**Product:** folding agricultural spraying quadcopter, 50 kg payload

**Who and why**
- Contract sprayers and larger farms treat wet, steep or tall crops that a tractor would damage. Two people bring the aircraft on a small trailer and refill it all day.

**Performance**
- Payload 50 kg, in a 50 L tank.
- Flow up to 20 L/min in total.
- Droplet size set from the remote in flight, 150 to 400 µm.
- 6 minutes of fully loaded hover, with a fifth of the charge left.
- Thrust available: at least 1.5 times take-off weight.

**Size and mass**
- Ready to fly: within 3.2 × 3.2 m, blades turning.
- Packed on the trailer: within 1.7 × 1.1 m in plan. Packing needs no tools.
- At most 55 kg with batteries and an empty tank, so that two people can lift it.

**Use and abuse**
- Full-tank landing at 2 g, with a quarter of that load sideways.
- Stands on a 10° slope, full or empty.
- Pesticide, liquid fertiliser, dust, sun and daily hosing down.

**Must fit**
- Our present battery pack: 48.1 V, 20 Ah, 6.7 kg, body 110 × 185 × 296 mm high, plug block 28 mm proud of one broad side. It lifts out upward.
- Our present radar: a drum 92 mm across and 172 mm long, with a free view ahead.

**Service**
- The spraying equipment comes off without tools, so that the aircraft can later carry other equipment.
- Pump wear parts are changed in the field with hand tools.

**Business**
- 5,000 a year.
- Factory cost below US$4,500 without batteries.
- Processes and suppliers are open.

## Design

## What 50 kg of liquid asks of the rotors

I budget 46 kg for the aircraft with batteries, so take-off is 96 kg, or 942 N: 235 N a rotor in hover. For gusts and pull-outs I size the structure for 540 N a rotor.

Four 1.4 m discs sweep 6.12 m². Ideal hover power is 942^1.5 / √(2 × 1.2 × 6.12) = 7.5 kW. At an assumed 63% overall efficiency that is 12 kW, or 250 A at 48.1 V. Two packs hold 1,924 Wh, and 80% of that lasts 7.7 minutes. One pack would save 6.7 kg but last only about 4.3.

## The choices that fix the layout

| Question | Chosen | Alternative | Why it loses |
|---|---|---|---|
| Rotor size | 1.4 m | 1.0 m | Power is 1.4 times as high; hover falls to 5.5 min |
| Arm fold | Upright pin beside the tube | Level pin, arm folds down | The outer arm is 618 mm long and its hinge 540 mm above ground. Thrust would pull on the latch: 540 × 522/50 = 5.6 kN at a 50 mm lever |
| Droplets | Spinning discs | Pressure nozzles | Size then depends on flow and nozzle, not on the remote |
| Pump | Peristaltic | Diaphragm | Valves sit in gritty liquid; here only tubes are wetted, and stopped rollers shut them |
| Inner arm tube | Aluminium | Carbon | Carbon saves 0.11 kg an arm, too little for its price under the cost aim |

The packs stand side by side behind the frame, against the nose with its radar and a tank whose load lies slightly forward. The radar hangs from its back, with nothing straight ahead of it at its height.

Legs, tank and pumps form a separate module. Four cones with rubber rings locate the platform and two 3 kN draw latches hold it. A full module weighs about 60 kg; at 2.3 times its weight each latch carries 0.68 kN.

## An arm that folds but does not bend

The motor stands 522 mm beyond the fold, so 540 N gives 282 N m there. The pin is parallel to the rotor's shaft, so thrust does not try to open the fold. A half-round cradle reaches 85 mm past the pin and holds the outer arm's sleeve above and below. The red lever only keeps the fold shut; its rubber buffer snaps into a dimple. The fork is the same above and below, so one casting tool serves both hands.

The inner tube is 50.8 × 2 mm. At the frame's outer saddle, 748 mm from the motor, it carries 404 N m: 404,000/3,600 = 112 MPa, against a yield of at least 240 for 6061-T6. The cast fork and its cradle carry the 282 N m at the fold; their stress isn't worked out yet, and must be before release. The saddles are 98 mm apart, so the outer one takes 540 × 846/98 = 4.7 kN on two M6 screws.

Front arms fold back first, and the rear arms close over them.

## Motor, propeller and yaw

With a figure of merit of 0.7 and hover at 2,140 rpm, each rotor needs 2.7 kW, or 12 N m. The direct-drive motor gives 19.5 N m rated and 24 peak. At its top speed of 2,900 rpm, thrust is 235 × (2,900/2,140)² = 432 N at about 22 N m.

Two 6002 bearings carry the shaft. Thrust lifts it, so a screwed washer under the lower inner ring retains it.

Each rotor leans 3.5° about its arm. The side force, 235 × sin 3.5° = 14 N at 1.05 m, adds 15 N m of yaw to the 12 N m of drag torque.

A blade weighs 0.25 kg. At full speed it pulls 0.25 × 0.31 × 304² = 7.2 kN, shared by two clamp plates on an M8 bolt. The blades rise toward their tips, so this pull works against the lift's bending.

## From tank to droplet

Each pump squeezes two 9.5 mm tubes. Four tubes at 400 rpm sweep 70.9 mm² × 269 mm × 4 × 400 = 30.5 L/min; the rollers take up perhaps a quarter. Three screws free the lid, whose bearing slides off the shaft by hand.

The 66 mm discs hang under the rear arms on stalks that fold up. Two thumb screws hold each stalk's bracket, since socket screws would call for a hex key whenever the spraying equipment comes off. Droplet size is roughly 3.8/ω × √(σ/ρD): 75 µm at 16,000 rpm and 400 µm at 3,000.

## Making 5,000 a year

| Pieces | Material | Process and what it asks |
|---|---|---|
| Frame, hinges, motor bodies, propeller hub and clamps, module frame | Aluminium A380 | Die-cast with draft; fits, threads and cross holes are machined |
| Mounts, nose frame, handles, stalks, pump bodies, blades | PA6-GF30 | Injection moulded; ribs in place of thick walls |
| Battery bay | PA6-GF30 V0 | Injection moulded, flame-retardant |
| Covers | PC-ABS | Injection moulded |
| Feed rings, spray discs | Acetal | Injection moulded |
| Tank | HDPE | Rotationally moulded: one hollow piece from a cheap tool |
| Legs; inner tubes | Aluminium 6063-T6; 6061-T6 | Bent soft, then aged; sawn and drilled |
| Pump bracket | Aluminium 5052-H32 | Laser cut, four bends |
| Hinge pins; motor shafts | Stainless 420; 303 | Turned; the pins also hardened and ground |
| Buffers, pads | EPDM | Compression moulded |

Bought: outer carbon tubes, stators and magnets, bearings, pump and atomizer motors, packs, radars, flight controller, latches and fittings.

## Leads and hoses through a fold

Copper bars under the top cover feed a speed controller on each arm, so the phase leads are short and its fins stand in the propeller's wash. Leads run inside the tubes in two loose turns, which pay out length at the fold. In the rear arms the spray hose runs with them. Both kinds of circuit board are potted.

## Building and servicing it

Motors and arms are built on the bench. Nose, bay and hub board go onto the frame tub; then the arms are laid in and the socket caps bolted down. Deck and covers close it. The module is built apart and leak-tested, then latched on. Propellers and packs come last.

## Check against the brief

The model does not yet have two changes that this list asks for before release: plugs in the atomizers' hoses and leads, and thicker walls on the leg sockets.

- **50 kg, 50 L:** met; the tank encloses about 55 L by a slab sum.
- **20 L/min:** to be tested; about 23 expected.
- **150 to 400 µm:** to be tested. At 10 L/min a disc takes its rated 0.2 N m at about 10,500 rpm, and 150 µm calls for about 8,000.
- **6 min hover:** 7.7 calculated, to be tested.
- **1.5 times weight in thrust:** 1.8 calculated for the motors, to be tested. Even 1.5 times draws 250 × 1.5^1.5 = 460 A through two battery sockets rated at 200 A each and four arms rated at 85 A each, so it is for moments only. The flight controller must therefore limit the time above 4 × 85 = 340 A; a heating test of sockets, speed controllers and motors must set that time before release.
- **3.2 m spread:** met, 2.84 × 2.91 m.
- **1.7 × 1.1 m packed:** met, about 1.50 × 0.91 m. The parked blades set the width; the motors alone need 1.20 m.
- **No tools to pack:** met; levers, arms, blades and stalks all move by hand.
- **Spraying equipment off without tools:** met for tank, pumps and legs; missed for the two atomizers. Their stalks unscrew by hand, but hose and lead run on into the arm. Before release both need plugs, and it has to be worked out where these sit so that hose and lead still bend when the stalk folds up. The hold of plugs and thumb screws under vibration has to be tested.
- **55 kg:** not shown. The budget is 46 kg, but the pieces may add up to nearly 52 kg. That leaves about 7 minutes of hover, and only 3 kg for thicker sockets, plugs and errors in the estimate. All pieces must be added up with those changes, and the aircraft weighed.
- **2 g landing:** missed. This is the weakest spot: I estimate 157 MPa in the cast leg sockets, against a yield of about 160, and 52 kg empty makes it 157 × 102/96 = 167. Before release their walls must be made thicker; how much has to be worked out with a casting's usual margin, then tested, and it adds weight. The leg leaves only about 1 mm inside, so the sockets must grow outward and their clamp screws move with them. The clamp screws must get their 2.5 N m.
- **10° slope:** met; it tips beyond 20°, full or empty.
- **Chemicals, dust, sun, hosing:** to be tested.
- **Pack and radar:** both fit. The radar's free view isn't shown: the front propellers sweep through the space ahead of it, but above its top. Its vertical beam angle has to be compared with their path; if they meet, the radar must sit lower, and so must the terrain radar close under it.
- **Pump service:** met, with a hex key and pincers; the tubes' ear clamps are renewed each time. The housing's draft leaves the outer tube squeezed less than the inner one, so tube life and sealing need a test.
- **Cost:** not costed; parts, tools and assembly have to be priced at 5,000 a year before release. Aluminium inner tubes, one fork for both hands and the rotomoulded tank serve it.
- **Blades:** fatigue in glass-filled nylon is still to be tested.

design.py (build123d, millimetres) builds the pieces and their assembly, and ends with product, the parts list, where each made piece names the folder of its shop programs. Its other words: bodies: what moves as one, the first standing still; joins: how the copies of a body hold; joints: a tree, each at 0 in the pose drawn; stops: copies that meet at the end of a range; cables: drawn only; order: each copy with the way it comes from, and how far; show: about six seconds of the product at work; bends: pressed aside as the other moves; yearly: how many are made in a year; spec: the ratings, loads, sizes and flows of such a product; drives: what moves each axis; tools: tool points with their payload; balances: it walks, flies, swims or balances. Part 1 of 4:

FILE: design.py
"""Folding 50 kg spray quadcopter: a flight platform on a 50 L spray module."""

import math
from bisect import bisect

from build123d import *


# Platform. Its pieces have z = 0 at the height of the arms' axes.
ARM_Z = 540
ARM_ANGLE = 49.5  # from the x axis
ARM_ORIGIN = 92  # where an arm's axis meets y = 0; stations along an arm count from there
ARM_ROLL = 3.5  # each rotor leans about its arm, for yaw authority
DRAFT = 1
TUBE_D, TUBE_WALL = 50.8, 2
SOCKET_D = 51  # bonded seat of a 2 inch tube
ROOT_S, SEAM_S, TUBE_S, MOUTH_S, FOLD_S, MOTOR_S = 106, 112, 129, 255, 464, 986
SOCKET_HALF, COLLAR_L = 43, 28
FLOOR_Z, RIM_Z, DECK_Z = -42, 30, 42
CAST_WALL = 2.5
SADDLE_S, SADDLE_BOLT_Y, SADDLE_SLIT = (140, 238), 32.5, (11, 14)
CROSS_PIN_S, CROSS_PIN_D, CROSS_PIN_L = 165, 8, 70
DECK_SCREW_S, DECK_SEAT = 103, 35
DECK_SCREWS = [(i * x, j * y) for x, y in ((128, 98.5), (183.5, 49)) for i in (1, -1) for j in (1, -1)]  # close tub and deck into a box at each corner of the walls
ANTENNA_S, ANTENNA_SCREW = 193, 12
CONE_X, CONE_Y = 146, 100
HANDLE_X, HANDLE_SCREW_Y = 126, 68
COVER_SCREWS = [(x, y) for x in (-97, 97) for y in (-50, 70)]
NOSE_BOLTS = [(-100, 8), (100, 8), (-82, -20), (82, -20)]
BAY_BOLTS = [(x, z) for x in (-75, 75) for z in (14, -24)]
LEAD_HOLE_X, LEAD_HOLE_Z, MODULE_SOCKET = 40, 0, (-36, -86)
COUPLING_S, HOSE_D, HOSE_Z = 80, 13, -10.8
LATCH_SCREW_Z, SIDE_COVER_S, SIDE_SCREWS = (12, -10), 186, [(36, 11), (36, -11)]
GUARD_D, GUARD_BEND, GUARD_SCREW = 12.7, 26, (104, -84)
GUARD_PATH = [(104, -68, -48.35), (104, -130, -48.35), (62, -258, -146)]

# Hub board and bus bars
HUB_BOARD, HUB_BOARD_Z, BOARD_T = (200, 130), -28, 1.6
HUB_SCREWS = [(x, y) for x in (-92, 92) for y in (-57, 57)]
BAR, BAR_Y, BAR_FEED_X, BAR_TERMINAL_X = (170, 19.05, 6.35), (20, 46), 55, (-75, -35, -12, 12, 35, 75)  # the plus bar is the front one
HUB_PLUGS = {"atomizer": (86, -14), "rear arm": (84, -32), "front arm": (68, -52), "pack": (62, 60.5)}  # one each side
NOSE_PLUG, MODULE_PLUG, HUB_POSTS = (0, -42), (-36, -46), [(-30, -25), (14, -25)]

# Nose
NOSE_HALF, NOSE_FRONT, NOSE_FLOOR, NOSE_WALL = 56, -314, -32, 3.5
NOSE_TOWERS = [(x, y) for x in (-34, 34) for y in (-282, -135)]
HOOD_BOSS, HOOD_WALL = 20, 2.2
HOOD_CROWN = [(-330, 55, 50), (-305, 64, 50), (-245, 84, 49), (-180, 102, 48), (-110, 115, 45), (-52, 118, 38), (-35, 115, 28)]  # y, height, half width
HOOD_SHOULDER = [(-330, 67, 30), (-305, 66, 38), (-275, 65, 49), (-245, 63, 60), (-212, 59, 72), (-184, 57, 79), (-150, 87, 66), (-130, 79, 76), (-105, 68, 88), (-76, 56, 100), (-52, 47, 104), (-35, 36, 104)]  # y, half width, height
HOOD_RIM = [(20, 100), (-52, 100), (-76, 97), (-150, 62), (-184, 75), (-226, 62), (-236, 14), (-288, 14), (-322, 42), (-400, 42)]
RADAR_D, RADAR_L, RADAR_Y, RADAR_Z, RADAR_SCREWS = 92, 172, -366, 4, [(x, z) for x in (-16, 16) for z in (-14, 18)]
CONTROLLER_Y, CONTROLLER_SCREWS = -208, [(x, y) for x in (-30, 30) for y in (-52, 52)]
TERRAIN_SCREWS, TERRAIN_LEAD_Y = [(-14, -296), (14, -296)], -283

# Batteries and bay
BATTERY, BATTERY_X, BATTERY_Y, BATTERY_TOP = (110, 185, 296), 61, 252, 77
BAY_HALF, BAY_REAR, BAY_LOW, BAY_TOP, BAY_WALL = 156, 356, -70, 38, 3
PLUG_X, PLUG_Z, PLUG_SCREW_Y, BAY_RIB_Z, GUIDE_Y = 131, -12, 68, -14, 63.5

# Arm fold. x runs along the arm from the pin, which stands on the +y side.
PIN_Y, PIN_D, CHEEK_IN, CHEEK_OUT, EAR_IN, EAR_OUT = 30, 10, 26, 33, 18, 25
FORK_END, FORK_SEAT, KNUCKLE_START, KNUCKLE_SEAT, KNUCKLE_END, SLEEVE_D = -78, -38, 35, 43, 93, 58
LATCH_X, LATCH_Z, LEVER_Y, CATCH_Y, LUG_W, LEVER_W = 70, 38, 20, -22, 9, 22
FORK_SCREW_X, KNUCKLE_SCREW_X = -62, 51
DETENT_D, DETENT_Y, DETENT_Z = 6, CATCH_Y - 5.7, 35  # the dimple in the fork's lug that holds the lever down
FOLD_RANGE, REAR_FOLD, LATCH_RANGE = 145, 130, 110

# Arm end. x runs along the arm from the motor's axis.
MOUNT_START, MOUNT_END, MOUNT_HALF, MOUNT_WALL, MOUNT_TOP = -236, 40, 31, 3, 66
CARBON_END, MOUNT_BOLT_X, LEAD_X, HOSE_X = 18, -118, -160, -62
FOOT, FOOT_Z, MOTOR_BOLT_X, MOTOR_BOLT_Z = (72, 44), 36, 24, 52
ESC_X, ESC, ESC_Z, ESC_ROOF, ESC_FINS, FIN_PITCH = -145, (140, 62), 30, 58, 69, 6.5
ESC_SCREW_X, ESC_SCREW_Z = (-42, 28), 36
ESC_BOARD, ESC_BOARD_Z, ESC_BOARD_SCREWS = (122, 46, 2, (3, 0)), 52, [(-42, 0), (60, 0)]
ESC_SUPPLY, ESC_PHASE_X, ESC_PLUG_X = (-13, 5.6), 12.6, -34  # terminals and plug on that board
TERMINAL_W, TERMINAL_PITCH, TERMINAL_HOLE = 9, 2.54, 1.475  # REDCUBE WP-BUFU M4 press-fit terminal, 160 A
PHASE_X, PHASE_Y, PHASE_Z = -58, (-14, 0, 14), 44
MOUNT_SCREWS, MOUNT_GAP = [(-226, -32.3), (33.5, -44)], 0.3  # each half stops that short of the middle
BUMPER_SCREWS, BUMPER_SEAT = [(y, z) for y in (-19, 19) for z in (-22, 28)], 9

# Motor, from the arm's axis
MOTOR_D, MOTOR_LOW, MOTOR_TOP, BELL_Z = 146, 68, 125, 116
STATOR_D, STATOR_BORE, STATOR_Z, STATOR_H = 136, 96, 80, 27
BEARING_Z, BEARING = (72, 99), (15, 32, 9)  # 6002
BEARING_BORE, BEARING_SHAFT = 31.98, 15.01
SHAFT_SEAT, SHAFT_HEAD, SHAFT_THREAD, VENTS = 18, 22, 17, 36

# Propeller, from the motor's top
HUB_SCREW = [(x, y) for x in (-13, 13) for y in (-10, 10)]
HUB_BASE, HUB_GAP, HUB_HALF, TEETER_Z, TEETER_RANGE = 6, 15.8, 22, 48, 2
CLAMP_WAIST, TEETER_D = 14.6, 8
BLADE_X, BLADE_Z, PLATE_T, WASHER_T, BUSH_D = 56, 30, 5, 1, 16
ROOT_R, ROOT_T, ROOT_FLAT = 21, 16, 20.6
ROOT_CORE_STEP, ROOT_CORE_R, ROOT_CORE_W, ROOT_CORE_L, ROOT_WEB = 20, 12.8, 3, (4.2, 6.4), 2
PROP_ANGLE = 88.5
BLADE_RANGE = (-125, 125)
BLADE_ROWS = [
    (6, 18, -18, 5.8, 0, 0), (28, 19, -19.5, 6, 0, 0), (50, 21, -24, 6, 7, 0), (80, 30, -42, 6, 15, 1), (110, 37, -58, 6, 18, 2),
    (135, 39, -63, 6, 18, 3), (170, 38, -61, 5.9, 16.5, 5), (250, 35, -55, 5.5, 13, 10), (350, 32, -47, 4.8, 10, 17),
    (450, 28, -39, 4, 8, 24), (550, 25, -32, 3.4, 6.5, 31), (612, 23, -28, 3, 6, 35), (630, 20, -27, 2.6, 6, 33), (642, 12, -26, 2.2, 6, 26)]
BLADE_LAND, NECK_END, NECK_BLUNT = 1, 80, 0.3

# Atomizer stalk, from its pivot
STALK_X, STALK_Z, STALK_SPLAY, STALK_RANGE = -10, -68, 6.5, 92
STALK_L, ATOMIZER_L, RING_L, DISC_D, STALK_HOSE = 205, 35, 25, 66, 28.6
RING_INLET_Z, RING_SCREW_Z, RING_SEAL_Z = -16, -3.8, -8.2
BRACKET_SCREWS, STALK_BRACKET_T = [(-15, 55), (15, 55)], 19

# Spray module
MODULE_Y, MODULE_TOP, MODULE_DEPTH = -15, 460, 38
LEG_D, LEG_WALL, LEG_Z = 31.75, 1.5, 440
LEG_BEND = 72  # the tightest that this tube bears
LEG_ANGLE, LEG_MOUTH = 48, (172, 201)
LEG_PATH = [(246, 422, LEG_D / 2), (246, 158, LEG_D / 2), (240, 100, 168)]
CLAMP_S, CLAMP_BOLT_Y, CLAMP_SLIT, CLAMP_DEPTH, CLAMP_EAR_T = -28, 27, 1, 11, 7.5
LEG_SADDLES, LEG_RIB_T = (-12, -22, -32, -54), 3.6
HORN_START, HORN_WALL, HORN_ROOF = (84, 126), 4.5, 3.8  # from there outward the frame's corners are thicker inside
HORN_ROOT, HORN_RIB_ANGLES = (93, 147), (-10, -70)  # two ribs tie each corner into the ring
TANK_HALF, TANK_FRONT, TANK_REAR, TANK_TOP, TANK_WALL = 345, -232, 148, 420.5, 3.5
TANK_BELT, TANK_BROW, SUMP_Z, NECK_Y, NECK_AT, NECK_TILT, NECK_D = (232, 345), 312, 92, 10, (314, 463), 22, 100
NECK_H, CAP_THREAD, VENT_D = 20, (105, 3, 13), 8  # thread: M105 x 3 and its length
TANK_HANGERS = [(x, y) for x in (-50, 50) for y in (-107, 77)] + [(x, y) for x in (-177, 177) for y in (-85, 55)]
OUTLETS = [(-62, NECK_Y), (62, NECK_Y)]

# Pumps. z runs along the shaft from the bracket.
PUMP_X, PUMP_Y, PUMP_Z, SHEET_T = 80, 256, 250, 3.04
BRACKET_HALF, BRACKET_FLANGE, BRACKET_H, BRACKET_R, BRACKET_BOLTS = 150, 42, 110, 4, [(x, z) for x in (-176, 176) for z in (15, 43)]
TRACK_R, PUMP_WALL, PUMP_DEPTH, PUMP_FOOT, DECKS = 50, 4, 62, -62, (23, 45)
PUMP_TUBE, ROLLER_D, ROLLER_R, ROLLER_Z = (14.3, 9.5), 28, 32.3, (12, 56)
PUMP_SCREWS = [(x, y) for x in (-15, 15) for y in (-15, 15)]
LID_SCREWS, LID_SEAT = [(0, 57), (-57, -40), (57, -40)], (21.96, 7)  # seat of a 608 bearing
PUMP_SHAFT_D, PUMP_SHAFT_LEAD = 7.98, 0.5  # 8 f7, a sliding fit in that bearing

X, Y, Z = Vector(1, 0, 0), Vector(0, 1, 0), Vector(0, 0, 1)
SIDE = Plane((0, 0, 0), x_dir=X, z_dir=-Y)  # sketch in x and z
TAP_DRILL = {3: 2.5, 4: 3.3, 5: 4.2, 6: 5, 8: 6.8}


def tan(degrees):
    return math.tan(math.radians(degrees))


def polar(r, degrees):
    return r * math.cos(math.radians(degrees)), r * math.sin(math.radians(degrees))


def cut(shapes):
    add(shapes, mode=Mode.SUBTRACT)


def keep(shape):
    add(shape, mode=Mode.INTERSECT)


def outline(corners, z=0, inset=0):
    """A closed wire through corners (x, y) or (x, y, radius), moved inward by inset."""
    if sum(a[0] * b[1] - a[1] * b[0] for a, b in zip(corners, [*corners[1:], corners[0]])) < 0:
        corners = corners[::-1]
    points, runs = [Vector(c[0], c[1], z) for c in corners], []
    for k, corner in enumerate(corners):
        into, out = (points[k] - points[k - 1]).normalized(), (points[(k + 1) % len(points)] - points[k]).normalized()
        at = points[k] + Z.cross(into + out) * (inset / (1 + into.dot(out)))
        if len(corner) == 2 or not corner[2]:
            runs.append([at])
            continue
        r = max(corner[2] - math.copysign(1, into.cross(out).Z) * inset, 0.4)
        half = math.acos(into.dot(out)) / 2
        runs.append([at - into * r * math.tan(half), at + (out - into).normalized() * r * (1 / math.cos(half) - 1), at + out * r * math.tan(half)])
    edges = []
    for run, following in zip(runs, [*runs[1:], runs[0]]):
        if len(run) == 3:
            edges.append(Edge.make_three_point_arc(*run))
        if (run[-1] - following[0]).length > 1e-6:
            edges.append(Edge.make_line(run[-1], following[0]))
    return Wire(edges)


def oblong(w, h, r=0, at=(0, 0)):
    return [(at[0] + i * w / 2, at[1] + j * h / 2, r) for i, j in ((-1, -1), (1, -1), (1, 1), (-1, 1))]


def both_sides(corners):
    """The corners of the +x side, and their mirror image."""
    return [*corners, *[(-c[0], *c[1:]) for c in corners[::-1] if c[0]]]


def tiers(corners, levels, on=Plane.XY):
    """An outline lofted straight through levels (z, inset): drafted walls and chamfers."""
    return on.location * Solid.make_loft([outline(corners, *level) for level in levels], ruled=True)


def prism(corners, z0, z1, draft=0, inset=0, on=Plane.XY):
    """An outline extruded from z0 to z1, narrowing by the draft."""
    if not draft:
        return on.location * Solid.extrude(Face(outline(corners, z0, inset)), (0, 0, z1 - z0))
    return tiers(corners, [(z0, inset), (z1, inset + abs(z1 - z0) * tan(draft))], on)


def block(x0, x1, y0, y1, z0, z1):
    return Solid.make_box(abs(x1 - x0), abs(y1 - y0), abs(z1 - z0), Plane((min(x0, x1), min(y0, y1), min(z0, z1))))


def turned(profile, on=Plane.XY, at=(0, 0)):
    """A profile of (r, z) corners revolved about z."""
    return on.location * Pos(*at) * Solid.revolve(SIDE.location * Face(outline(profile)), 360, Axis.Z)


def peg(at, d, z0, z1, draft=0, on=Plane.XY):
    """A round boss or hole of diameter d at z0, narrowing to z1 by the draft."""
    return turned([(0, z0), (d / 2, z0), (d / 2 - abs(z1 - z0) * tan(draft), z1), (0, z1)], on, at)


def sleeve(outside, bore, z0, z1, on=Plane.XY):
    return turned([(bore / 2, z0), (outside / 2, z0), (outside / 2, z1), (bore / 2, z1)], on)


def facing(at, way):
    """A place whose z points along way."""
    return Plane(at, z_dir=way).location


def point(place, x=0, y=0, z=0):
    return (place * Pos(x, y, z)).position


def heading(place, way):
    return point(place, *way) - place.position


def hole(place, d, depth, **more):
    """A drilled hole that enters at place and runs along its -z; ream, tap and tap_depth as the shop names them."""
    return dict(at=place.position, along=heading(place, -Z), d=d, depth=depth, **more)


def tapped(place, size, thread, depth=None, **more):
    return hole(place, TAP_DRILL[size], depth or thread + 0.75 * size, tap=size, tap_depth=thread, **more)


def drill(holes, machined=True):
    """Cuts the holes; in the raw casting, only the tapered pilots of those that are cored."""
    tools = []
    for h in holes:
        on, r, depth = Plane(h["at"], z_dir=h["along"]), h.get("ream", h["d"]) / 2, h["depth"]
        if machined:
            mouth = [(h["tap"] / 2, -0.3), (h["tap"] / 2, h["tap_depth"]), (r, h["tap_depth"])] if "tap" in h else [(r, -0.3)]
            tools.append(turned([(0, -0.3), *mouth, (r, depth), (0, depth + 0.6 * r)], on))
        elif "cored" in h:
            tools.append(peg((0, 0), h["d"] - 0.4, 0, h["cored"], DRAFT, on))
    if tools:
        cut(tools)


def bent_tube(corners, d, wall, radius):
    """A tube through corners, bent to one radius; without a wall, a rod."""
    points, edges = [Vector(c) for c in corners], []
    last = points[0]
    for a, b, c in zip(points, points[1:], points[2:]):
        into, out = (b - a).normalized(), (c - b).normalized()
        half = math.acos(into.dot(out)) / 2
        start, end = b - into * radius * math.tan(half), b + out * radius * math.tan(half)
        edges += [Edge.make_line(last, start), Edge.make_tangent_arc(start, into, end)]
        last = end
    on = Plane(points[0], z_dir=points[1] - points[0])
    ring = Face(Wire.make_circle(d / 2, on), [Wire.make_circle(d / 2 - wall, on)] if wall else [])
    return Solid.sweep(ring, Wire([*edges, Edge.make_line(last, points[-1])]))


def between(rows, x):
    """The row at x, on curves through the given rows that never overshoot them."""
    rates = [[(v - u) / (b[0] - a[0]) for u, v in zip(a, b)] for a, b in zip(rows, rows[1:])]
    slopes = [rates[0], *([2 * p * q / (p + q) if p * q > 0 else 0 for p, q in zip(a, b)] for a, b in zip(rates, rates[1:])), rates[-1]]
    k = min(max(bisect([r[0] for r in rows], x) - 1, 0), len(rows) - 2)
    h = rows[k + 1][0] - rows[k][0]
    t = (x - rows[k][0]) / h
    return [(1 + 2 * t) * (1 - t) ** 2 * a + t * (1 - t) ** 2 * h * p + t * t * (3 - 2 * t) * b + t * t * (t - 1) * h * q for a, b, p, q in zip(rows[k], rows[k + 1], slopes[k], slopes[k + 1])]


# ---------------------------------------------------------------- arms

ALONG = Plane.YZ  # z of this plane runs along an arm
INNER_TUBE_L = FOLD_S + FORK_SEAT - TUBE_S
CARBON_START = FOLD_S + KNUCKLE_SEAT - MOTOR_S


def cross_holes(x, d, half, **more):
    """One hole from each side of an arm."""
    return [hole(facing((x, side * half, 0), Y * side), d, 8, **more) for side in (1, -1)]


def inner_tube_holes():
    return cross_holes(CROSS_PIN_S - TUBE_S, CROSS_PIN_D - 0.2, TUBE_D / 2, ream=CROSS_PIN_D - 0.03) + cross_holes(FOLD_S + FORK_SCREW_X - TUBE_S, 5.5, TUBE_D / 2)


def make_inner_tube():
    with BuildPart() as tube:
        add(sleeve(TUBE_D, TUBE_D - 2 * TUBE_WALL, 0, INNER_TUBE_L, ALONG))
        drill(inner_tube_holes())
    return tube.part


def make_carbon_tube():
    with BuildPart() as tube:
        add(sleeve(TUBE_D, TUBE_D - 2 * TUBE_WALL, CARBON_START, CARBON_END, ALONG))
        drill(cross_holes(MOUNT_BOLT_X, 6.2, TUBE_D / 2) + cross_holes(FOLD_S + KNUCKLE_SCREW_X - MOTOR_S, 5.5, TUBE_D / 2))
        cut([prism(oblong(56, 22, 10, (LEAD_X, 0)), 10, 30), prism(oblong(40, 22, 10, (HOSE_X - 4, 0)), -10, -30)])  # ways for leads and hose
    return tube.part


def make_arm_collar():
    bore = TUBE_D / 2 + 0.05
    with BuildPart() as collar:
        add(turned([(bore + 0.12, 17), (bore + 1.8, 17), (bore + 2, 23.2), (31.6, 14.2), (32, 0), (34.5, 0), (34.2, 15, 2), (bore + 2.5, COLLAR_L, 1), (bore, COLLAR_L)]))
    return collar.part


def fork_gap():
    """The room between the fork's cheeks, open toward the pin."""
    section = [(-29.5, 0), (-29, 12), (-15, CHEEK_IN - 0.35), (70, CHEEK_IN + 0.5), (70, -CHEEK_IN - 0.5), (-15, 0.35 - CHEEK_IN), (-29, -12)]
    gap = prism(section, FORK_SEAT, KNUCKLE_START, on=ALONG) & prism([(FORK_SEAT + 8, -31), (KNUCKLE_START + 5, -31), (KNUCKLE_START + 5, 71), (FORK_SEAT + 3, 71), (FORK_SEAT + 4, -20)], -40, 40)
    stop = [(-27.2, -35), (-20.2, -35), (-21.3, 42, 1), (-25.9, 41.5, 1)]
    ribs = [prism(stop, 30 * side, 17 * side) & prism([(-30, 18 * side), (45, 19.5 * side), (45, 31 * side), (-30, 31 * side)], -30, 0, on=ALONG) for side in (1, -1)]
    return gap.cut(*ribs).fuse(peg((0, 0), SLEEVE_D + 0.1, KNUCKLE_START - 1, KNUCKLE_END, on=ALONG), block(KNUCKLE_START - 1, KNUCKLE_END, -2, 70, -50, 50))


def fork_bore(machined=True):
    seat = [(SOCKET_D / 2, FORK_END - 1), (SOCKET_D / 2, FORK_SEAT)] if machined else [(SOCKET_D / 2 - 0.3, FORK_END - 1), (SOCKET_D / 2 - 0.85, FORK_SEAT)]
    return turned([(0, FORK_END - 1), *seat, (24, FORK_SEAT), (23.6, FORK_SEAT + 9), (0, FORK_SEAT + 9)], ALONG)


def fork_holes():
    pin = hole(Pos(0, PIN_Y, CHEEK_OUT), PIN_D - 0.2, 2 * CHEEK_OUT + 4, ream=PIN_D)
    catches = [hole(facing((LATCH_X + 5, CATCH_Y, z), X), 4.8, 12, ream=4.97) for z in (LATCH_Z, -LATCH_Z)]
    dimples = [hole(facing((LATCH_X, DETENT_Y, z), -Y), DETENT_D, 0.3) for z in (DETENT_Z, -DETENT_Z)]
    return [pin, *catches, *dimples, tapped(facing((FORK_SCREW_X, -SLEEVE_D / 2 - 2, 0), -Y), 5, 9)]


def make_hinge_fork(machined=True):
    """The fixed half of the fold. It is the same above and below, so that it serves both hands."""
    back = [(-34.5, 0), (-33.8, 14), (-17, CHEEK_OUT), (12, CHEEK_OUT), (12, -CHEEK_OUT), (-17, -CHEEK_OUT), (-33.8, -14)]
    cheek = [(-66, -14), (KNUCKLE_START - 1.5, -14), (KNUCKLE_START - 1.5, 4, 4), (7, 48, 14), (-29.5, 43, 5), (-33, 28), (-41, 25, 4), (-66, 16)]
    with BuildPart() as fork:
        add([prism(back, FORK_SEAT - 12, KNUCKLE_START + 14, on=ALONG) & turned([(0, FORK_SEAT - 7), (27, FORK_SEAT - 7), (36, FORK_SEAT + 7), (56, FORK_SEAT + 14), (56, 60), (0, 60)], ALONG), prism(cheek, 0, CHEEK_OUT, DRAFT), prism(cheek, 0, -CHEEK_OUT, DRAFT)])
        keep(turned([(0, FORK_SEAT - 22), (28, FORK_SEAT - 22), (35.5, FORK_SEAT), (56, FORK_SEAT + 14), (56, 22), (32, KNUCKLE_START + 12), (0, KNUCKLE_START + 12)], ALONG))
        add(turned([(0, FORK_END), (SLEEVE_D / 2, FORK_END), (SLEEVE_D / 2, FORK_SEAT + 6), (0, FORK_SEAT + 6)], ALONG))
        add(turned([(0, 25), (33.5, 25), (33.5, 55), (35.5, 58), (35.5, 82), (32, 84.5), (28, 85), (0, 85)], ALONG) & block(0, 90, -40, 0, -40, 40))
        add(peg((FORK_SCREW_X, 0), 13, 24, SLEEVE_D / 2 + 2, on=SIDE))
        for side in (1, -1):
            add(prism(oblong(LUG_W, 12, 1.5, (LATCH_X, CATCH_Y)), 18 * side, (LATCH_Z + 5) * side, DRAFT) & prism(oblong(12.2, 2 * LATCH_Z + 10, 5, (CATCH_Y, 0)), 60, 80, on=ALONG))
            pockets = [[(-31, -11, 1.5), (-4, -11, 1.5), (-12, 17, 1.5)], [(2, -11, 1.5), (22, -11, 1.5), (20, 4, 1.5), (-5, 15, 1.5)]]
            cut([prism(p, (CHEEK_OUT + 1) * side, (CHEEK_OUT - 2.5) * side, 8) for p in pockets])
        cut([fork_gap(), fork_bore(machined)])
        drill(fork_holes(), machined)
    return fork.part


def knuckle_bore(machined=True):
    seat = [(SOCKET_D / 2, KNUCKLE_SEAT), (SOCKET_D / 2, KNUCKLE_END + 1)] if machined else [(SOCKET_D / 2 - 0.85, KNUCKLE_SEAT), (SOCKET_D / 2 - 0.3, KNUCKLE_END + 1)]
    return turned([(0, KNUCKLE_START), (17.6, KNUCKLE_START), (18, KNUCKLE_START + 4), (22.6, KNUCKLE_START + 4), (22.8, KNUCKLE_SEAT), *seat, (0, KNUCKLE_END + 1)], ALONG)


def knuckle_gap():
    """The room between the ears, open away from the pin; leads and hose pass through it. The ears are thicker round the bushes."""
    plan = [(-30, -60), (KNUCKLE_START + 1, -60), (KNUCKLE_START, 23.5, 2), (3, 40.5, 3), (-4, 40.8), (-4.5, 60), (-30, 60)]
    room = prism([(-60, EAR_IN + 1), (60, EAR_IN - 0.6), (60, 0.6 - EAR_IN), (-60, -EAR_IN - 1)], -30, 40, on=ALONG) & prism(plan, -30, 30)
    return room.cut(*[Rot(-0.8 * side, 0, 0) * tiers([(-40, 9), (18, 9), (19, 70), (-40, 70)], [(side * (EAR_IN + 1), 0), (side * (EAR_IN - 2.1), 5)]) for side in (1, -1)])


def knuckle_holes():
    bushes = hole(Pos(0, PIN_Y, EAR_OUT), 11.8, 2 * EAR_OUT + 4, ream=12)
    pivots = [hole(facing((LATCH_X + 5, LEVER_Y, z), X), 5.3, 12) for z in (LATCH_Z, -LATCH_Z)]
    return [bushes, *pivots, tapped(facing((KNUCKLE_SCREW_X, SLEEVE_D / 2 + 2, 0), Y), 5, 9)]


def make_hinge_knuckle(machined=True):
    ear = [(KNUCKLE_START + 3, -11), (62, -11), (62, 11), (44, 29.5, 8), (29, 30.1, 10), (-4, PIN_Y + 21, 15), (-24, PIN_Y - 6, 15), (22, -11, 5)]
    with BuildPart() as knuckle:
        add(turned([(0, KNUCKLE_START), (SLEEVE_D / 2 - 1, KNUCKLE_START), (SLEEVE_D / 2, KNUCKLE_START + 1), (SLEEVE_D / 2, 85.5), (32, 86.1), (32, 92.4), (31.2, KNUCKLE_END), (0, KNUCKLE_END)], ALONG))
        add(turned([(0, 39), (28, 39), (30.5, 42), (30.5, 82), (28, 84), (0, 84)], ALONG) & prism([(0, 40), (1, 0), (0, -40), (40, -40), (40, 40)], 30, 90, on=ALONG))
        add(peg((KNUCKLE_SCREW_X, 0), 12, -24, -SLEEVE_D / 2 - 2, on=SIDE))
        for side in (1, -1):
            add(prism(ear, 0, EAR_OUT * side, DRAFT) & turned([(0, -30), (60, -30), (60, 10), (40, 28), (33, 40), (31, 64), (0, 64)], ALONG))
            lug = prism([(LEVER_Y - 6.6, 15 * side), (LEVER_Y + 6.6, 15 * side), (LEVER_Y + 6, (LATCH_Z + 6) * side, 5.5), (LEVER_Y - 6, (LATCH_Z + 6) * side, 5.5)], 60, 80, on=ALONG)
            add(lug & prism(oblong(LUG_W + 0.4, 30, 0, (LATCH_X, LEVER_Y)), 15 * side, 50 * side, 0.6))
        cut([knuckle_gap(), knuckle_bore(machined)])
        drill(knuckle_holes(), machined)
    return knuckle.part


PIN_PROFILE, PIN_THREAD = [(PIN_D / 2 - 0.51, 0.1 - 2 * CHEEK_OUT), (PIN_D / 2 - 0.01, 0.6 - 2 * CHEEK_OUT), (PIN_D / 2 - 0.01, 0), (8, 0), (8, 3)], 13


def make_hinge_pin():
    tip = PIN_PROFILE[0][1]
    with BuildPart() as pin:
        add(turned([(0, tip), *PIN_PROFILE, (0, 3)]))
        drill([tapped(facing((0, 0, tip), -Z), 6, PIN_THREAD)])
    return pin.part


def lever_underside(reach=30):
    """All that lies under the lever: its arch over the tube, the notch that hooks the catch pin, and the channel for the lugs."""
    arch = [(13, LATCH_Z - 4.5, 3), (5, LATCH_Z + 0.5, 10), (CATCH_Y + 5, LATCH_Z + 0.5), (CATCH_Y + 2.2, LATCH_Z + 2.5), (CATCH_Y - 2.7, LATCH_Z + 2.5, 2.2),
            (CATCH_Y - 2.9, LATCH_Z - 3), (-28, LATCH_Z - 4, 3), (-44, 17, 20), (-59, 9), (-120, 9), (-120, -60), (80, -60), (80, LATCH_Z - 4.5)]
    channel = prism([(80, 0), (80, 46.5), (-24, 46.5, 12), (-42, 25, 20), (-50, 0)], -8, 8, on=ALONG) & prism(oblong(LUG_W + 1.9, 200), 0, 50, 0.6)
    return prism(arch, -reach, reach, on=ALONG).fuse(channel)


def lever_holes():
    pivot = facing((LEVER_W / 2, LEVER_Y, LATCH_Z), X)
    return [hole(pivot, 5.1, 10), tapped(pivot * Pos(0, 0, -13), 5, 12)]


def make_latch_lever(machined=True):
    back = [(LEVER_Y + 7, 0), (LEVER_Y + 6, 48, 8), (-2, 53, 40), (-28, 49, 20), (-46, 27, 25), (-62, 15, 2), (-63, 0)]
    with BuildPart() as lever:
        add(prism(back, -15, 15, on=ALONG))
        keep(tiers(oblong(LEVER_W + 0.8, 200), [(0, 0), (47, 0.5), (55, 4)]))
        cut([lever_underside(), prism(oblong(6, 20, 2, (0, -17)), 44, 56, -3)])
        drill(lever_holes(), machined)
    return lever.part


BUFFER_FACE = DETENT_Y + 0.4
LATCH_BUFFER = [(BUFFER_FACE, 39.5), (-28.7, 40.9), (-36.6, 31.5), (BUFFER_FACE, 31.5)]


def make_latch_buffer():
    """Sits in the lever's channel and is squeezed against the fork's lug: it draws the fold shut, and its nose snaps into the lug's dimple to keep the lever down."""
    with BuildPart() as buffer:
        add(prism(LATCH_BUFFER, -4, 4, on=ALONG))
        add(peg((0, -DETENT_Z), DETENT_D - 0.4, BUFFER_FACE, BUFFER_FACE + 1.3, 58, FLANK))
    return buffer.part


MOUNT_CHEEK = [(-70, -20, 2), (16, -20, 4), (22, -55, 5), (MOUNT_END, -55, 3), (MOUNT_END, MOUNT_TOP, 3), (-45, MOUNT_TOP, 4), (-54, 38, 10), (-70, 34, 2)]
MOUNT_TRAY = oblong(ESC[0] + 4, 22, 3, (ESC_X, ESC_Z - 11))
FLANK = Plane((0, 0, 0), x_dir=X, z_dir=Y)  # sketch in x and -z


def flank(corners):
    return [(c[0], -c[1], *c[2:]) for c in corners]


def motor_foot(inset=0):
    return prism(oblong(*FOOT, 6), MOTOR_LOW + bool(inset), FOOT_Z - bool(inset), -DRAFT if inset else DRAFT, inset)


def mount_pockets():
    """The hollows of the +y half of the motor mount."""
    cheek = prism(flank(MOUNT_CHEEK), -1, MOUNT_HALF - MOUNT_WALL, DRAFT, MOUNT_WALL, FLANK)
    return [cheek, prism(flank(oblong(ESC[0] - 2, 36, 1, (ESC_X, 29))), -1, MOUNT_HALF - 2.5, DRAFT, on=FLANK)]


def esc_tab_backs():
    """The room behind the tabs that the speed controller is screwed to."""
    return [block(ESC_X + x - 8, ESC_X + x + 8, 0, MOUNT_HALF, ESC_Z - 1, ESC_Z + 16) for x in ESC_SCREW_X]


def mount_seats():
    """The seats of the tube and of the motor's foot, and the way out for the hose."""
    return [peg((0, 0), TUBE_D, MOUNT_START - 1, CARBON_END + 0.5, on=ALONG), motor_foot(), prism(flank(oblong(34, 30, 4, (HOSE_X, -30))), -1, 11, 3, on=FLANK)]


def mount_holes(side):
    return [hole(facing((MOUNT_END, y, z), X), 2.3, 15) for y, z in BUMPER_SCREWS if y * side > 0]


def mount_half(side, machined):
    """Half of the clamshell that grips the carbon tube and carries motor, controller, bumper and stalk."""
    wall = MOUNT_HALF - MOUNT_WALL
    with BuildPart() as half:
        add(peg((0, 0), TUBE_D + 2 * MOUNT_WALL + 0.6, MOUNT_START, 21.5, on=ALONG) & prism(oblong(600, 100, 0, (MOUNT_START + 300, 0)), 0, 40, DRAFT, on=FLANK))
        add([tiers(flank(MOUNT_CHEEK), [(0, 0), (MOUNT_HALF - 2, 0.5), (MOUNT_HALF, 2.5)], FLANK), prism(flank(MOUNT_TRAY), 0, MOUNT_HALF + 1, DRAFT, on=FLANK)])
        add(prism(flank(oblong(8.6, 17, 4, (MOUNT_SCREWS[0][0], MOUNT_SCREWS[0][1] + 4.2))), 0, 10, DRAFT, on=FLANK))
        cut(mount_pockets())
        ribs = [prism(flank(oblong(2.4, 21, 0, (x, 19))), wall + 1, 0, 0.7, -0.2, FLANK) for x in (-200, -100)]
        ribs += [prism(flank(oblong(2.4, 50, 0, (x, 7))), wall + 0.5, 0, 0.7, -0.2, FLANK) for x in (-37, -4)]
        ribs += [prism(flank(oblong(11, 6.1, 2, (MOUNT_END - 7.5, z))), wall + 0.5, 15, 0.6, on=FLANK) for y, z in BUMPER_SCREWS if y > 0]
        ribs += [peg((x, -MOTOR_BOLT_Z), 13, wall + 0.5, 19, DRAFT, FLANK) for x in (-MOTOR_BOLT_X, MOTOR_BOLT_X)]
        ribs += [prism(flank([(x - 4.2, z - 4.1, 4), (MOUNT_END - 1.5, z - 4.1), (MOUNT_END - 1.5, z + 4.1), (x - 4.2, z + 4.1, 4)]), wall + 0.5, 0, 0.7, on=FLANK) for x, z in MOUNT_SCREWS[1:]]
        ribs += [peg((STALK_X + x, -STALK_Z - z), 11.5, wall + 0.5, 17, DRAFT, FLANK) for x, z in BRACKET_SCREWS]
        add(ribs)
        cut(esc_tab_backs())
        add([prism(flank(oblong(14, 20, 4, (ESC_X + x, ESC_SCREW_Z - 4))), MOUNT_HALF, MOUNT_HALF + 3, DRAFT, on=FLANK) for x in ESC_SCREW_X])
        add([prism(flank(oblong(2.5, 16, 1, (x, 19))), MOUNT_HALF, MOUNT_HALF + 4, 3, on=FLANK) for x in (-170, -158, -146, -134)])
        add(peg((MOUNT_BOLT_X, 0), 13, TUBE_D / 2 + 0.5, MOUNT_HALF - 0.5, DRAFT, FLANK))
        windows = [[(x0, -14, 2), (x1, -14, 2), (x1 - 5, 2, 2), (x0 + 5, 2, 2)] for x0, x1 in ((-206, -132), (-104, -76))]
        cut([prism(flank(w), 15, 40, -DRAFT, on=FLANK) for w in windows])
        cut(prism(flank([(-36, 30, 3), (-22, 2, 3), (16, 2, 3), (16, 30, 3)]), MOUNT_HALF + 1, MOUNT_HALF - 1, 30, on=FLANK))
        cut(mount_seats())
        cut([peg((x, -MOTOR_BOLT_Z), 6.6, 10, 40, on=FLANK) for x in (-MOTOR_BOLT_X, MOTOR_BOLT_X)] + [peg((MOUNT_BOLT_X, 0), 6.6, 10, 40, on=FLANK)])
        cut([peg((ESC_X + x, -ESC_SCREW_Z), 4.5, 29, 40, on=FLANK) for x in ESC_SCREW_X])
        cut([peg((x, -z), 5 if side < 0 else 3.7, -1, 40, 0.55, FLANK) for x, z in MOUNT_SCREWS])
        cut([peg((STALK_X + x, -STALK_Z - z), 6, MOUNT_HALF + 1, 15, on=FLANK) for x, z in BRACKET_SCREWS])  # for threaded inserts
        cut(block(MOUNT_START - 1, MOUNT_END + 1, -1, MOUNT_GAP, -70, 70))  # the gap that the screws draw on
        if side < 0:
            mirror(about=Plane.XZ, mode=Mode.REPLACE)
        drill(mount_holes(side), machined)
    return half.part


def make_left_mount(machined=True):
    return mount_half(1, machined)


def make_right_mount(machined=True):
    return mount_half(-1, machined)


def esc_room():
    room = prism(oblong(*ESC, 4), ESC_Z - 1, ESC_ROOF - CAST_WALL, 1.2, CAST_WALL) - prism([(-80, 41), (-53, 68), (-80, 68)], -40, 40, on=SIDE)
    return room.solid()


def esc_lamp_place():
    """On the slope at the inner end of the case."""
    return Plane((-ESC[0] / 2 + 7.5, 0, ESC_ROOF + 3.5), x_dir=(1, 0, 1), z_dir=(-1, 0, 1)).location


def esc_holes():
    sides = [tapped(facing((x, side * ESC[1] / 2, ESC_SCREW_Z), Y * side), 4, 9) for x in ESC_SCREW_X for side in (1, -1)]
    board = [tapped(facing((x, y, ESC_BOARD_Z), -Z), 3, 5, 7) for x, y in ESC_BOARD_SCREWS]
    phases = [hole(facing((ESC[0] / 2, y, PHASE_Z), X), 8, 6) for y in PHASE_Y]
    return sides + board + phases + [hole(esc_lamp_place(), 6, 14)]


def make_esc_case(machined=True):
    half = ESC[0] / 2
    with BuildPart() as case:
        add(prism(oblong(*ESC, 4), ESC_Z, ESC_FINS - 2, 0.6))
        cut(prism([(-half - 5, ESC_ROOF - 9), (-half + 20, ESC_ROOF + 16), (-half - 5, ESC_ROOF + 16)], -40, 40, on=SIDE))
        cut(block(-half + 18, half + 1, -40, 40, ESC_ROOF, ESC_FINS))
        fin = prism([(-29.5, ESC_ROOF - 1), (29.5, ESC_ROOF - 1), (28.5, ESC_FINS - 6), (21, ESC_FINS), (-21, ESC_FINS), (-28.5, ESC_FINS - 6)], -2, 2, on=ALONG) & prism(oblong(2.4, 80), ESC_ROOF - 1, ESC_FINS + 1, 2)
        add([Pos(-half + 23 + k * FIN_PITCH, 0) * fin for k in range(18)])
        cut(esc_room())
        add([prism(oblong(10, 6, 2, (x, side * (ESC[1] / 2 - 3.7))), ESC_ROOF - 1, ESC_Z, DRAFT, -0.3) for x in ESC_SCREW_X for side in (1, -1)])
        add([peg(at, 7.5, ESC_ROOF - 1, ESC_BOARD_Z, 2) for at in ESC_BOARD_SCREWS] + [prism(oblong(7, 7, 2, at), ESC_ROOF - 1, ESC_ROOF + 5, 2) for at in ESC_BOARD_SCREWS])
        drill(esc_holes(), machined)
    return case.part


TERMINAL_PINS = [((i - 1.5) * TERMINAL_PITCH, (j - 1.5) * TERMINAL_PITCH) for i in range(4) for j in range(4)]


def make_esc_board():
    terminals = [(ESC_SUPPLY[0], k * ESC_SUPPLY[1]) for k in (1, -1)] + [(ESC_PHASE_X, y) for y in PHASE_Y]
    with BuildPart() as board:
        add(prism(oblong(*ESC_BOARD), 0, BOARD_T))
        cut([peg(at, 3.2, -1, 3) for at in ESC_BOARD_SCREWS])
        cut([Pos(*at) * peg(pin, TERMINAL_HOLE, -1, 3) for at in terminals for pin in TERMINAL_PINS])
    return board.part


def make_arm_lamp():
    with BuildPart() as lens:
        add(tiers(oblong(17, 57, 3), [(0, 0), (2, 0.2), (3.2, 1.4)]))
    return lens.part


BUMPER_OUTLINE = both_sides([(21, -58, 6), (33, -44, 8), (33, 50, 8), (23, 64, 6)])


def bumper_skin(wall=0):
    """The bumper along z, which points outward; y is up. It has a brow, a chin and a sunken face between them."""
    body = tiers(BUMPER_OUTLINE, [(-wall, wall), (28, 1 + wall), (56, 10 + wall)])
    face = [(-75, 37), (-46, 39), (-38, 34), (26, 37), (46, 52), (75, 49), (75, 80), (-75, 80)]
    body -= prism(face, -50, 50, inset=-wall, on=Plane((0, 0, 0), x_dir=Y, z_dir=X))
    return body - prism(both_sides([(14, -41, 5), (24, -30, 5), (24, 34, 5), (15, 44, 5)]), 60, 20 - wall, 1, -wall - 0.5)


def bumper_screw_wells():
    return [peg(at, 6, BUMPER_SEAT, 21, -DRAFT) for at in BUMPER_SCREWS]


def make_bumper():
    with BuildPart() as bumper:
        add(bumper_skin())
        cut(bumper_skin(2.5))
        add([turned([(0, 0), (4.2, 0), (4.3, BUMPER_SEAT - 3), (5, BUMPER_SEAT - 2), (5.2, 18), (0, 18)], at=at) for at in BUMPER_SCREWS])
        add(prism([(-40, 19), (40, 19), (28, 34), (-28, 32)], -12, 12, on=Plane((0, 0, 0), x_dir=Y, z_dir=X)) & prism(oblong(22, 100), 19, 36, 6))
        cut(bumper_spine_room())
        cut([peg(at, 3.6, -1, BUMPER_SEAT + 1, 0.7) for at in BUMPER_SCREWS] + bumper_screw_wells())
        cut([prism(oblong(4, 5, 1, (x, y)), 16, 22, -2) for x in (-19, 19) for y in range(-12, 20, 10)])
    return bumper.part


def bumper_spine_room():
    return prism([(-38.5, 17), (38.5, 17), (27, 31.5), (-27, 29.5)], -12, 12, on=Plane((0, 0, 0), x_dir=Y, z_dir=X)) & prism(oblong(17.4, 100), 17, 36, 6)


# ---------------------------------------------------------------- motor and propeller

SPIGOT_TOP, PLATE_D = BEARING_Z[1] + BEARING[2], MOTOR_D - 2
CLIP_GROOVE = (33.7, 1.5)  # DIN 472, 32 bore; 0.2 wider than the standard's


def motor_base_holes():
    return [tapped(facing((x, side * FOOT[1] / 2, MOTOR_BOLT_Z), Y * side), 6, 13) for x in (-MOTOR_BOLT_X, MOTOR_BOLT_X) for side in (1, -1)]

def make_motor_base(machined=True):
    """Foot, plate, stator seat and bearing spigot in one casting. The inside is."""
    seat, bore, plate = STATOR_BORE / 2 - 0.02, BEARING_BORE / 2, MOTOR_LOW + 3
    top, rim = STATOR_Z + STATOR_H, PLATE_D / 2 + 0.4 * (not machined)
    outside = [(seat, STATOR_Z), (seat, top - 0.5), (seat - 0.5, top)] if machined else [(seat + 0.8, STATOR_Z), (seat + 0.3, top)]
    low = BEARING_Z[0] - CLIP_GROOVE[1]
    inside = [(bore, SPIGOT_TOP), (bore, BEARING_Z[0]), (CLIP_GROOVE[0] / 2, BEARING_Z[0]), (CLIP_GROOVE[0] / 2, low), (bore, low), (bore, MOTOR_LOW)] if machined else [(bore - 0.9, SPIGOT_TOP), (bore - 0.3, MOTOR_LOW)]
    with BuildPart() as base:
        add(turned([(rim, MOTOR_LOW), (rim - 0.1 * (not machined), plate), (seat + 2.4, plate, 1), (seat + 2, STATOR_Z), *outside, (seat - 2.6, top), (seat - 3.4, plate, 1.5),
                    (bore + 4.4, plate, 1.5), (bore + 3.6, SPIGOT_TOP + 3), (13.8, SPIGOT_TOP + 3), (14, SPIGOT_TOP), *inside]))
        add(motor_foot() - motor_foot(3.5))
        add([prism(oblong(12, 7, 2, (x, side * (FOOT[1] / 2 - 5.5))), MOTOR_LOW + 1, MOTOR_BOLT_Z - 7, DRAFT) for x in (-MOTOR_BOLT_X, MOTOR_BOLT_X) for side in (1, -1)])
        add([Rot(0, 0, a) * prism(oblong(28, 3, 0, (32.5, 0)), plate - 1, top - 12, 1.2) for a in range(30, 360, 60)])
        cut([peg(polar(35, a), 14, MOTOR_LOW - 1, plate + 1, -3) for a in (60, 120, 240, 300)] + [peg((PHASE_X, y), 6, MOTOR_LOW - 1, plate + 1, -3) for y in PHASE_Y])
        drill(motor_base_holes(), machined)
    return base.part


REGISTER_D, BELL_HUB_Z = MOTOR_D - 4, MOTOR_TOP - 12


def bell_holes():
    return [tapped(Pos(x, y, MOTOR_TOP), 5, 14, cored=9) for x, y in HUB_SCREW]


def bell_room():
    rim = MOTOR_D / 2
    return turned([(0, BELL_Z - 6), (rim - 4.4, BELL_Z - 6), (rim - 4.8, BELL_Z + 2), (rim - 8.5, MOTOR_TOP - 3, 2), (0, MOTOR_TOP - 3)])


def make_motor_bell(machined=True):
    rim, register = MOTOR_D / 2, REGISTER_D / 2 - 0.03 if machined else REGISTER_D / 2 + 0.3
    with BuildPart() as bell:
        add(turned([(0, BELL_Z - 4), (register, BELL_Z - 4), (register + 0.1 * (not machined), BELL_Z), (rim, BELL_Z), (rim - 0.1, BELL_Z + 2.5), (rim - 6, MOTOR_TOP, 2), (0, MOTOR_TOP)]))
        cut(bell_room())
        add([peg((0, 0), 27, MOTOR_TOP - 2, BELL_HUB_Z, 2), *[peg(at, 10.5, MOTOR_TOP - 2, BELL_HUB_Z, 2) for at in HUB_SCREW]])
        add([Rot(0, 0, a + 5) * prism(oblong(54, 2.6, 0, (39, 0)), MOTOR_TOP - 2, MOTOR_TOP - 8, 2) for a in range(0, 360, 60)])
        cut([Rot(0, 0, k * 360 / VENTS) * prism(oblong(3.2, 7.6, 0.8, (rim - 5.4, 0)), BELL_Z + 1.5, MOTOR_TOP + 1, -3) for k in range(VENTS)])
        cut([prism(oblong(34, 5, 2, (x, 0)), MOTOR_TOP + 1, MOTOR_TOP - 0.8, 10) for x in (-45, 45)])
        cut(peg((0, 0), SHAFT_SEAT, BELL_HUB_Z, MOTOR_TOP) if machined else peg((0, 0), SHAFT_SEAT - 0.5, BELL_HUB_Z, MOTOR_TOP, DRAFT))
        drill(bell_holes(), machined)
    return bell.part


SHAFT_PROFILE = [(BEARING_SHAFT / 2 - 0.5, BEARING_Z[0]), (BEARING_SHAFT / 2, BEARING_Z[0] + 0.5), (BEARING_SHAFT / 2, SPIGOT_TOP), (SHAFT_SEAT / 2 - 0.49, SPIGOT_TOP), (SHAFT_SEAT / 2 + 0.02, SPIGOT_TOP + 0.5),
                 (SHAFT_SEAT / 2 + 0.02, MOTOR_TOP), (SHAFT_HEAD / 2 - 0.03, MOTOR_TOP), (SHAFT_HEAD / 2 - 0.03, MOTOR_TOP + 5)]


def make_motor_shaft():
    with BuildPart() as shaft:
        add(turned([(0, BEARING_Z[0]), *SHAFT_PROFILE, (0, MOTOR_TOP + 5)]))
        drill([tapped(facing((0, 0, BEARING_Z[0]), -Z), 8, SHAFT_THREAD)])
    return shaft.part


SPACER = (20, 15.5, BEARING_Z[1] - BEARING_Z[0] - BEARING[2])


def make_bearing_spacer():
    """Stands between the inner rings, so that the shaft is pressed in against an anvil under the lower one, and not through the balls."""
    with BuildPart() as spacer:
        add(sleeve(SPACER[0], SPACER[1], 0, SPACER[2]))
    return spacer.part


def make_stator():
    bore, top = STATOR_BORE / 2, STATOR_Z + STATOR_H
    with BuildPart() as stator:
        add(turned([(bore, STATOR_Z), (52, STATOR_Z), (52, STATOR_Z - 5, 3), (65, STATOR_Z - 5, 3), (65, STATOR_Z), (STATOR_D / 2, STATOR_Z), (STATOR_D / 2, top), (65, top), (65, top + 4.5, 3), (52, top + 4.5, 3), (52, top), (bore, top)]))
        cut([Rot(0, 0, 10 * k + 5) * block(54, 70, -0.8, 0.8, STATOR_Z - 6, top + 6) for k in range(36)])
    return stator.part


def make_magnet_ring():
    low, gap = MOTOR_LOW + 4.5, STATOR_D / 2 + 0.6
    with BuildPart() as ring:
        add(turned([(REGISTER_D / 2, low), (MOTOR_D / 2, low), (MOTOR_D / 2, BELL_Z), (REGISTER_D / 2, BELL_Z), (REGISTER_D / 2, STATOR_Z + STATOR_H + 1), (gap, STATOR_Z + STATOR_H + 1), (gap, STATOR_Z - 1), (REGISTER_D / 2, STATOR_Z - 1)]))
    return ring.part


def hub_holes():
    return [hole(Pos(0, 0, HUB_BASE), round(55 / 64 * 25.4, 3), HUB_BASE + 2, ream=SHAFT_HEAD, cored=HUB_BASE), hole(facing((0, HUB_HALF, TEETER_Z), Y), 5.8, 2 * HUB_HALF + 3, ream=6.03)]


def make_hub_fork(machined=True):
    with BuildPart() as hub:
        add(peg((0, 0), 50, 0, TEETER_Z + 11, DRAFT) & prism(oblong(49, 60), 0, TEETER_Z + 11, DRAFT))  # two flats for the gate
        keep(prism([(-26, 0), (26, 0), (25.8, HUB_BASE), (17, HUB_BASE, 2), (15.5, TEETER_Z - 2, 6), (7, TEETER_Z + 11, 4), (-7, TEETER_Z + 11, 4), (-15.5, TEETER_Z - 2, 6), (-17, HUB_BASE, 2), (-25.8, HUB_BASE)], -30, 30, on=SIDE))
        keep(prism(oblong(80, 2 * HUB_HALF + 0.8), 0, 60, 0.6))
        cut(prism(oblong(80, 2 * HUB_GAP - 0.5), HUB_BASE, 60, -0.6))
        cut([peg(at, 5.4, -1, HUB_BASE + 0.5, -DRAFT) for at in HUB_SCREW])
        drill(hub_holes(), machined)
    return hub.part


CLAMP_GAP = ROOT_T + 2 * WASHER_T + 0.7  # with a wave washer, which gives the blade its friction
CLAMP_OUTLINE = both_sides([(20, -CLAMP_WAIST, 8), (38, -21, 10), (BLADE_X + 21, -21, 20.9), (BLADE_X + 21, 21, 20.9), (38, 21, 10), (20, CLAMP_WAIST, 8)])
LOWER_Z = BLADE_Z - ROOT_T / 2 - WASHER_T
UPPER_Z = LOWER_Z + CLAMP_GAP


def clamp_plate(face, way):
    """A plate whose flat face bears on the blade roots, with spokes round each bolt."""
    add(tiers(CLAMP_OUTLINE, [(face, 0), (face + way * (PLATE_T - 1), 0.15), (face + way * PLATE_T, 1.1)]))
    spoke = [(10, -3, 1), (16.5, -7.5, 1), (18, 0, 9), (16.5, 7.5, 1), (10, 3, 1)]
    for x in (-BLADE_X, BLADE_X):
        cut([Pos(x, 0) * Rot(0, 0, a) * prism(spoke, face + way * (PLATE_T + 1), face + way * (PLATE_T - 2), 5) for a in range(0, 360, 60)])
        cut(peg((x, 0), 8.2, face - way, face + way * 8, -DRAFT))


def upper_clamp_room():
    return prism([(-20, UPPER_Z - 1), (20, UPPER_Z - 1), (6, TEETER_Z + 5.5, 5), (-6, TEETER_Z + 5.5, 5)], -12, 12, on=SIDE) & prism(oblong(60, 17), UPPER_Z - 1, 55, 1.5)


def upper_clamp_holes():
    return [hole(facing((0, 15, TEETER_Z), Y), TEETER_D + 1.8, 34, ream=TEETER_D + 2)]


def make_upper_clamp(machined=True):
    with BuildPart() as clamp:
        clamp_plate(UPPER_Z, 1)
        add(prism([(-30, UPPER_Z + 1), (30, UPPER_Z + 1), (8, TEETER_Z + 9, 8), (-8, TEETER_Z + 9, 8)], -16, 16, on=SIDE) & prism(oblong(80, 29), UPPER_Z + 1, 56, DRAFT))
        cut(upper_clamp_room())
        drill(upper_clamp_holes(), machined)
    return clamp.part


def make_lower_clamp():
    with BuildPart() as clamp:
        clamp_plate(LOWER_Z, -1)
    return clamp.part


TEETER_PAD = (46, 10.5, round(LOWER_Z - PLATE_T - HUB_BASE + 1))


def make_teeter_pad():
    with BuildPart() as pad:
        add(prism(oblong(*TEETER_PAD[:2], 3), 0, TEETER_PAD[2], DRAFT))
    return pad.part


TEETER_SLEEVE = (TEETER_D - 0.02, 6.1, 2 * HUB_GAP + 0.1)


def make_teeter_sleeve():
    """The teeter bolt, tightened to 3 N m, clamps it between the hub's ears; the upper clamp's bushes rock on it."""
    with BuildPart() as journal:
        add(sleeve(TEETER_SLEEVE[0], TEETER_SLEEVE[1], 0, TEETER_SLEEVE[2]))
    return journal.part


BLADE_BUSH = (BUSH_D - 0.15, 8.2, CLAMP_GAP)


def make_blade_bush():
    with BuildPart() as bush:
        add(sleeve(BLADE_BUSH[0], BLADE_BUSH[1], 0, BLADE_BUSH[2]))
    return bush.part


def blade_stations():
    """Each station's x, the middle of its leading and of its trailing edge as (y, z), and its thickness."""
    xs = [6, 17, 28, 40, 52, 66, 80, 95, 110, 125, 140, 160, 185, 215, 250, 300, 350, 400, 450, 500, 545, 580, 600, 612, 622, 630, 637, 642]
    rows = [between(BLADE_ROWS, x) for x in xs]
    return [(x, (lead, rise - 1.5 + lead * tan(pitch)), (trail, rise - 1.5 + trail * tan(pitch)), thick) for x, lead, trail, thick, pitch, rise in rows]


def blade_section(x, lead, trail, thick):
    """An aerofoil with a narrow land at each edge; toward the root it fills out to an oval."""
    blunt = min(1, NECK_BLUNT + (1 - NECK_BLUNT) * (x / NECK_END) ** 2)
    fullness = [(0, 0), (0.03, 0.42), (0.1, 0.76), (0.2, 0.95), (0.32, 1), (0.5, 0.9), (0.7, 0.63), (0.86, 0.33), (1, 0)]
    skins = [[Vector(x, lead[0] + u * (trail[0] - lead[0]), lead[1] + u * (trail[1] - lead[1]) + math.copysign(BLADE_LAND / 2, share) + share * f ** blunt * (thick - BLADE_LAND)) for u, f in fullness] for share in (0.72, -0.28)]
    top, bottom = (Edge.make_spline(points, parameters=[u ** 0.75 for u, f in fullness]) for points in skins)
    return Wire([top, Edge.make_line(skins[0][-1], skins[1][-1]), bottom, Edge.make_line(skins[1][0], skins[0][0])])


def root_cores(side):
    """A ring of blind cores in one face of the root, longer toward the neck."""
    short, long = (prism(oblong(length, ROOT_CORE_W, 1.4, (ROOT_CORE_R + length / 2, 0)), side * ROOT_T / 2, side * ROOT_WEB / 2, DRAFT) for length in ROOT_CORE_L)
    return [Rot(0, 0, a) * (long if abs(a) < 60 else short) for a in range(ROOT_CORE_STEP // 2 - 180, 180, ROOT_CORE_STEP)]


def blade(hand):
    with BuildPart() as part:
        add(Solid.make_loft([blade_section(*station) for station in blade_stations()]))
        add(turned([(0, -ROOT_T / 2), (ROOT_R - 0.2, -ROOT_T / 2), (ROOT_R, -1.5), (ROOT_R - 0.3, ROOT_T / 2), (0, ROOT_T / 2)]))
        cut(peg((0, 0), BUSH_D + 0.1, -ROOT_T, ROOT_T))
        cut(root_cores(1) + root_cores(-1))
        cut(block(-25, -ROOT_FLAT, -9, 9, -ROOT_T, ROOT_T))
        if hand < 0:
            mirror(about=Plane.XZ, mode=Mode.REPLACE)
    return part.part


def make_ccw_blade():
    return blade(1)


def make_cw_blade():
    return blade(-1)


# ---------------------------------------------------------------- atomizer stalk

STALK_HUB_R, STALK_FACE = 24, MOUNT_HALF - 1
STALK_STOP = polar(21, 90 - STALK_RANGE / 2 + STALK_SPLAY)  # two stop pins face each other, in the holes that suit the arm's hand


def stalk_bracket_room():
    return tiers(STALK_BRACKET, [(-1, 3), (STALK_BRACKET_T - 5, 3.3), (STALK_BRACKET_T - 3, 5)])


STALK_BRACKET = both_sides([(13, -48, 8), (30, -16, 20), (30, 16, 12), (24, 34, 10), (27, 67, 5)])


STOP_SEATS = [(i * STALK_STOP[0], j * STALK_STOP[1]) for i in (1, -1) for j in (1, -1)]


def stalk_bracket_holes():
    return [hole(facing((*at, 0), -Z), 4.9, 12.5, ream=4.98) for at in STOP_SEATS]


def make_stalk_bracket(machined=True):
    """z points away from the mount, y is up."""
    face = STALK_BRACKET_T
    with BuildPart() as bracket:
        add(tiers(STALK_BRACKET, [(0, 0), (face - 3.5, 0.3), (face, 3.5)]))
        cut(stalk_bracket_room())
        add([turned([(10.8, 0), (13, 0), (13.3, face - 2), (10.5, face - 2)]), peg((0, 0), 12.5, face - 2, 0, DRAFT), *[peg(at, 10, face - 2, 0, DRAFT) for at in BRACKET_SCREWS], *[peg(at, 9.2, face - 2, 0, DRAFT) for at in STOP_SEATS]])
        add([turned([(19.6, face - 1), (22.4, face - 1), (22, face + 4), (20, face + 4)]), *[prism(oblong(12, 2.6, 1, (x, 0)), face - 1, face + 3.5, 3) for x in (-15, 15)]])
        cut([peg((0, 0), 6.9, -1, 30, 0.7), *[peg(at, 5.6, -1, 30, 0.7) for at in BRACKET_SCREWS], *[peg(at, 4.2, -1, face - 3, DRAFT) for at in STOP_SEATS]])
        drill(stalk_bracket_holes(), machined)
    return bracket.part


def stalk_bore():
    bore = turned([(0, -15), (12.2, -15), (13.2, -125), (16.6, -170), (17, -STALK_L), (17, -STALK_L - 1), (0, -STALK_L - 1)])
    return bore - peg((0, 0), 2 * STALK_HUB_R, -20, 20, on=FLANK)


def stalk_hub_room():
    return turned([(0, -22), (STALK_HUB_R - 3, -22), (STALK_HUB_R - 3.8, STALK_FACE - 5.6), (15.5, STALK_FACE - 5.6), (15, STALK_FACE - 4), (0, STALK_FACE - 4)], FLANK)


def make_stalk():
    """Hangs along -z from its pivot; the face that bears on the bracket looks to +y."""
    with BuildPart() as stalk:
        add(turned([(0, -13), (17, -13), (17.6, -78, 10), (16, -88, 10), (16, -122, 80), (21.5, -172, 40), (20, -STALK_L), (0, -STALK_L)]))
        add(turned([(0, -19), (STALK_HUB_R - 0.4, -19), (STALK_HUB_R, 0), (STALK_HUB_R - 0.6, STALK_FACE), (0, STALK_FACE)], FLANK))
        cut([stalk_bore(), stalk_hub_room(), peg((0, 0), 6.6, 0, 40, on=FLANK)])
        cut([peg((0, STALK_L - 8), 3.4, 14 * side, 25 * side, on=FLANK) for side in (1, -1)])
        cut(stalk_notches())
    return stalk.part
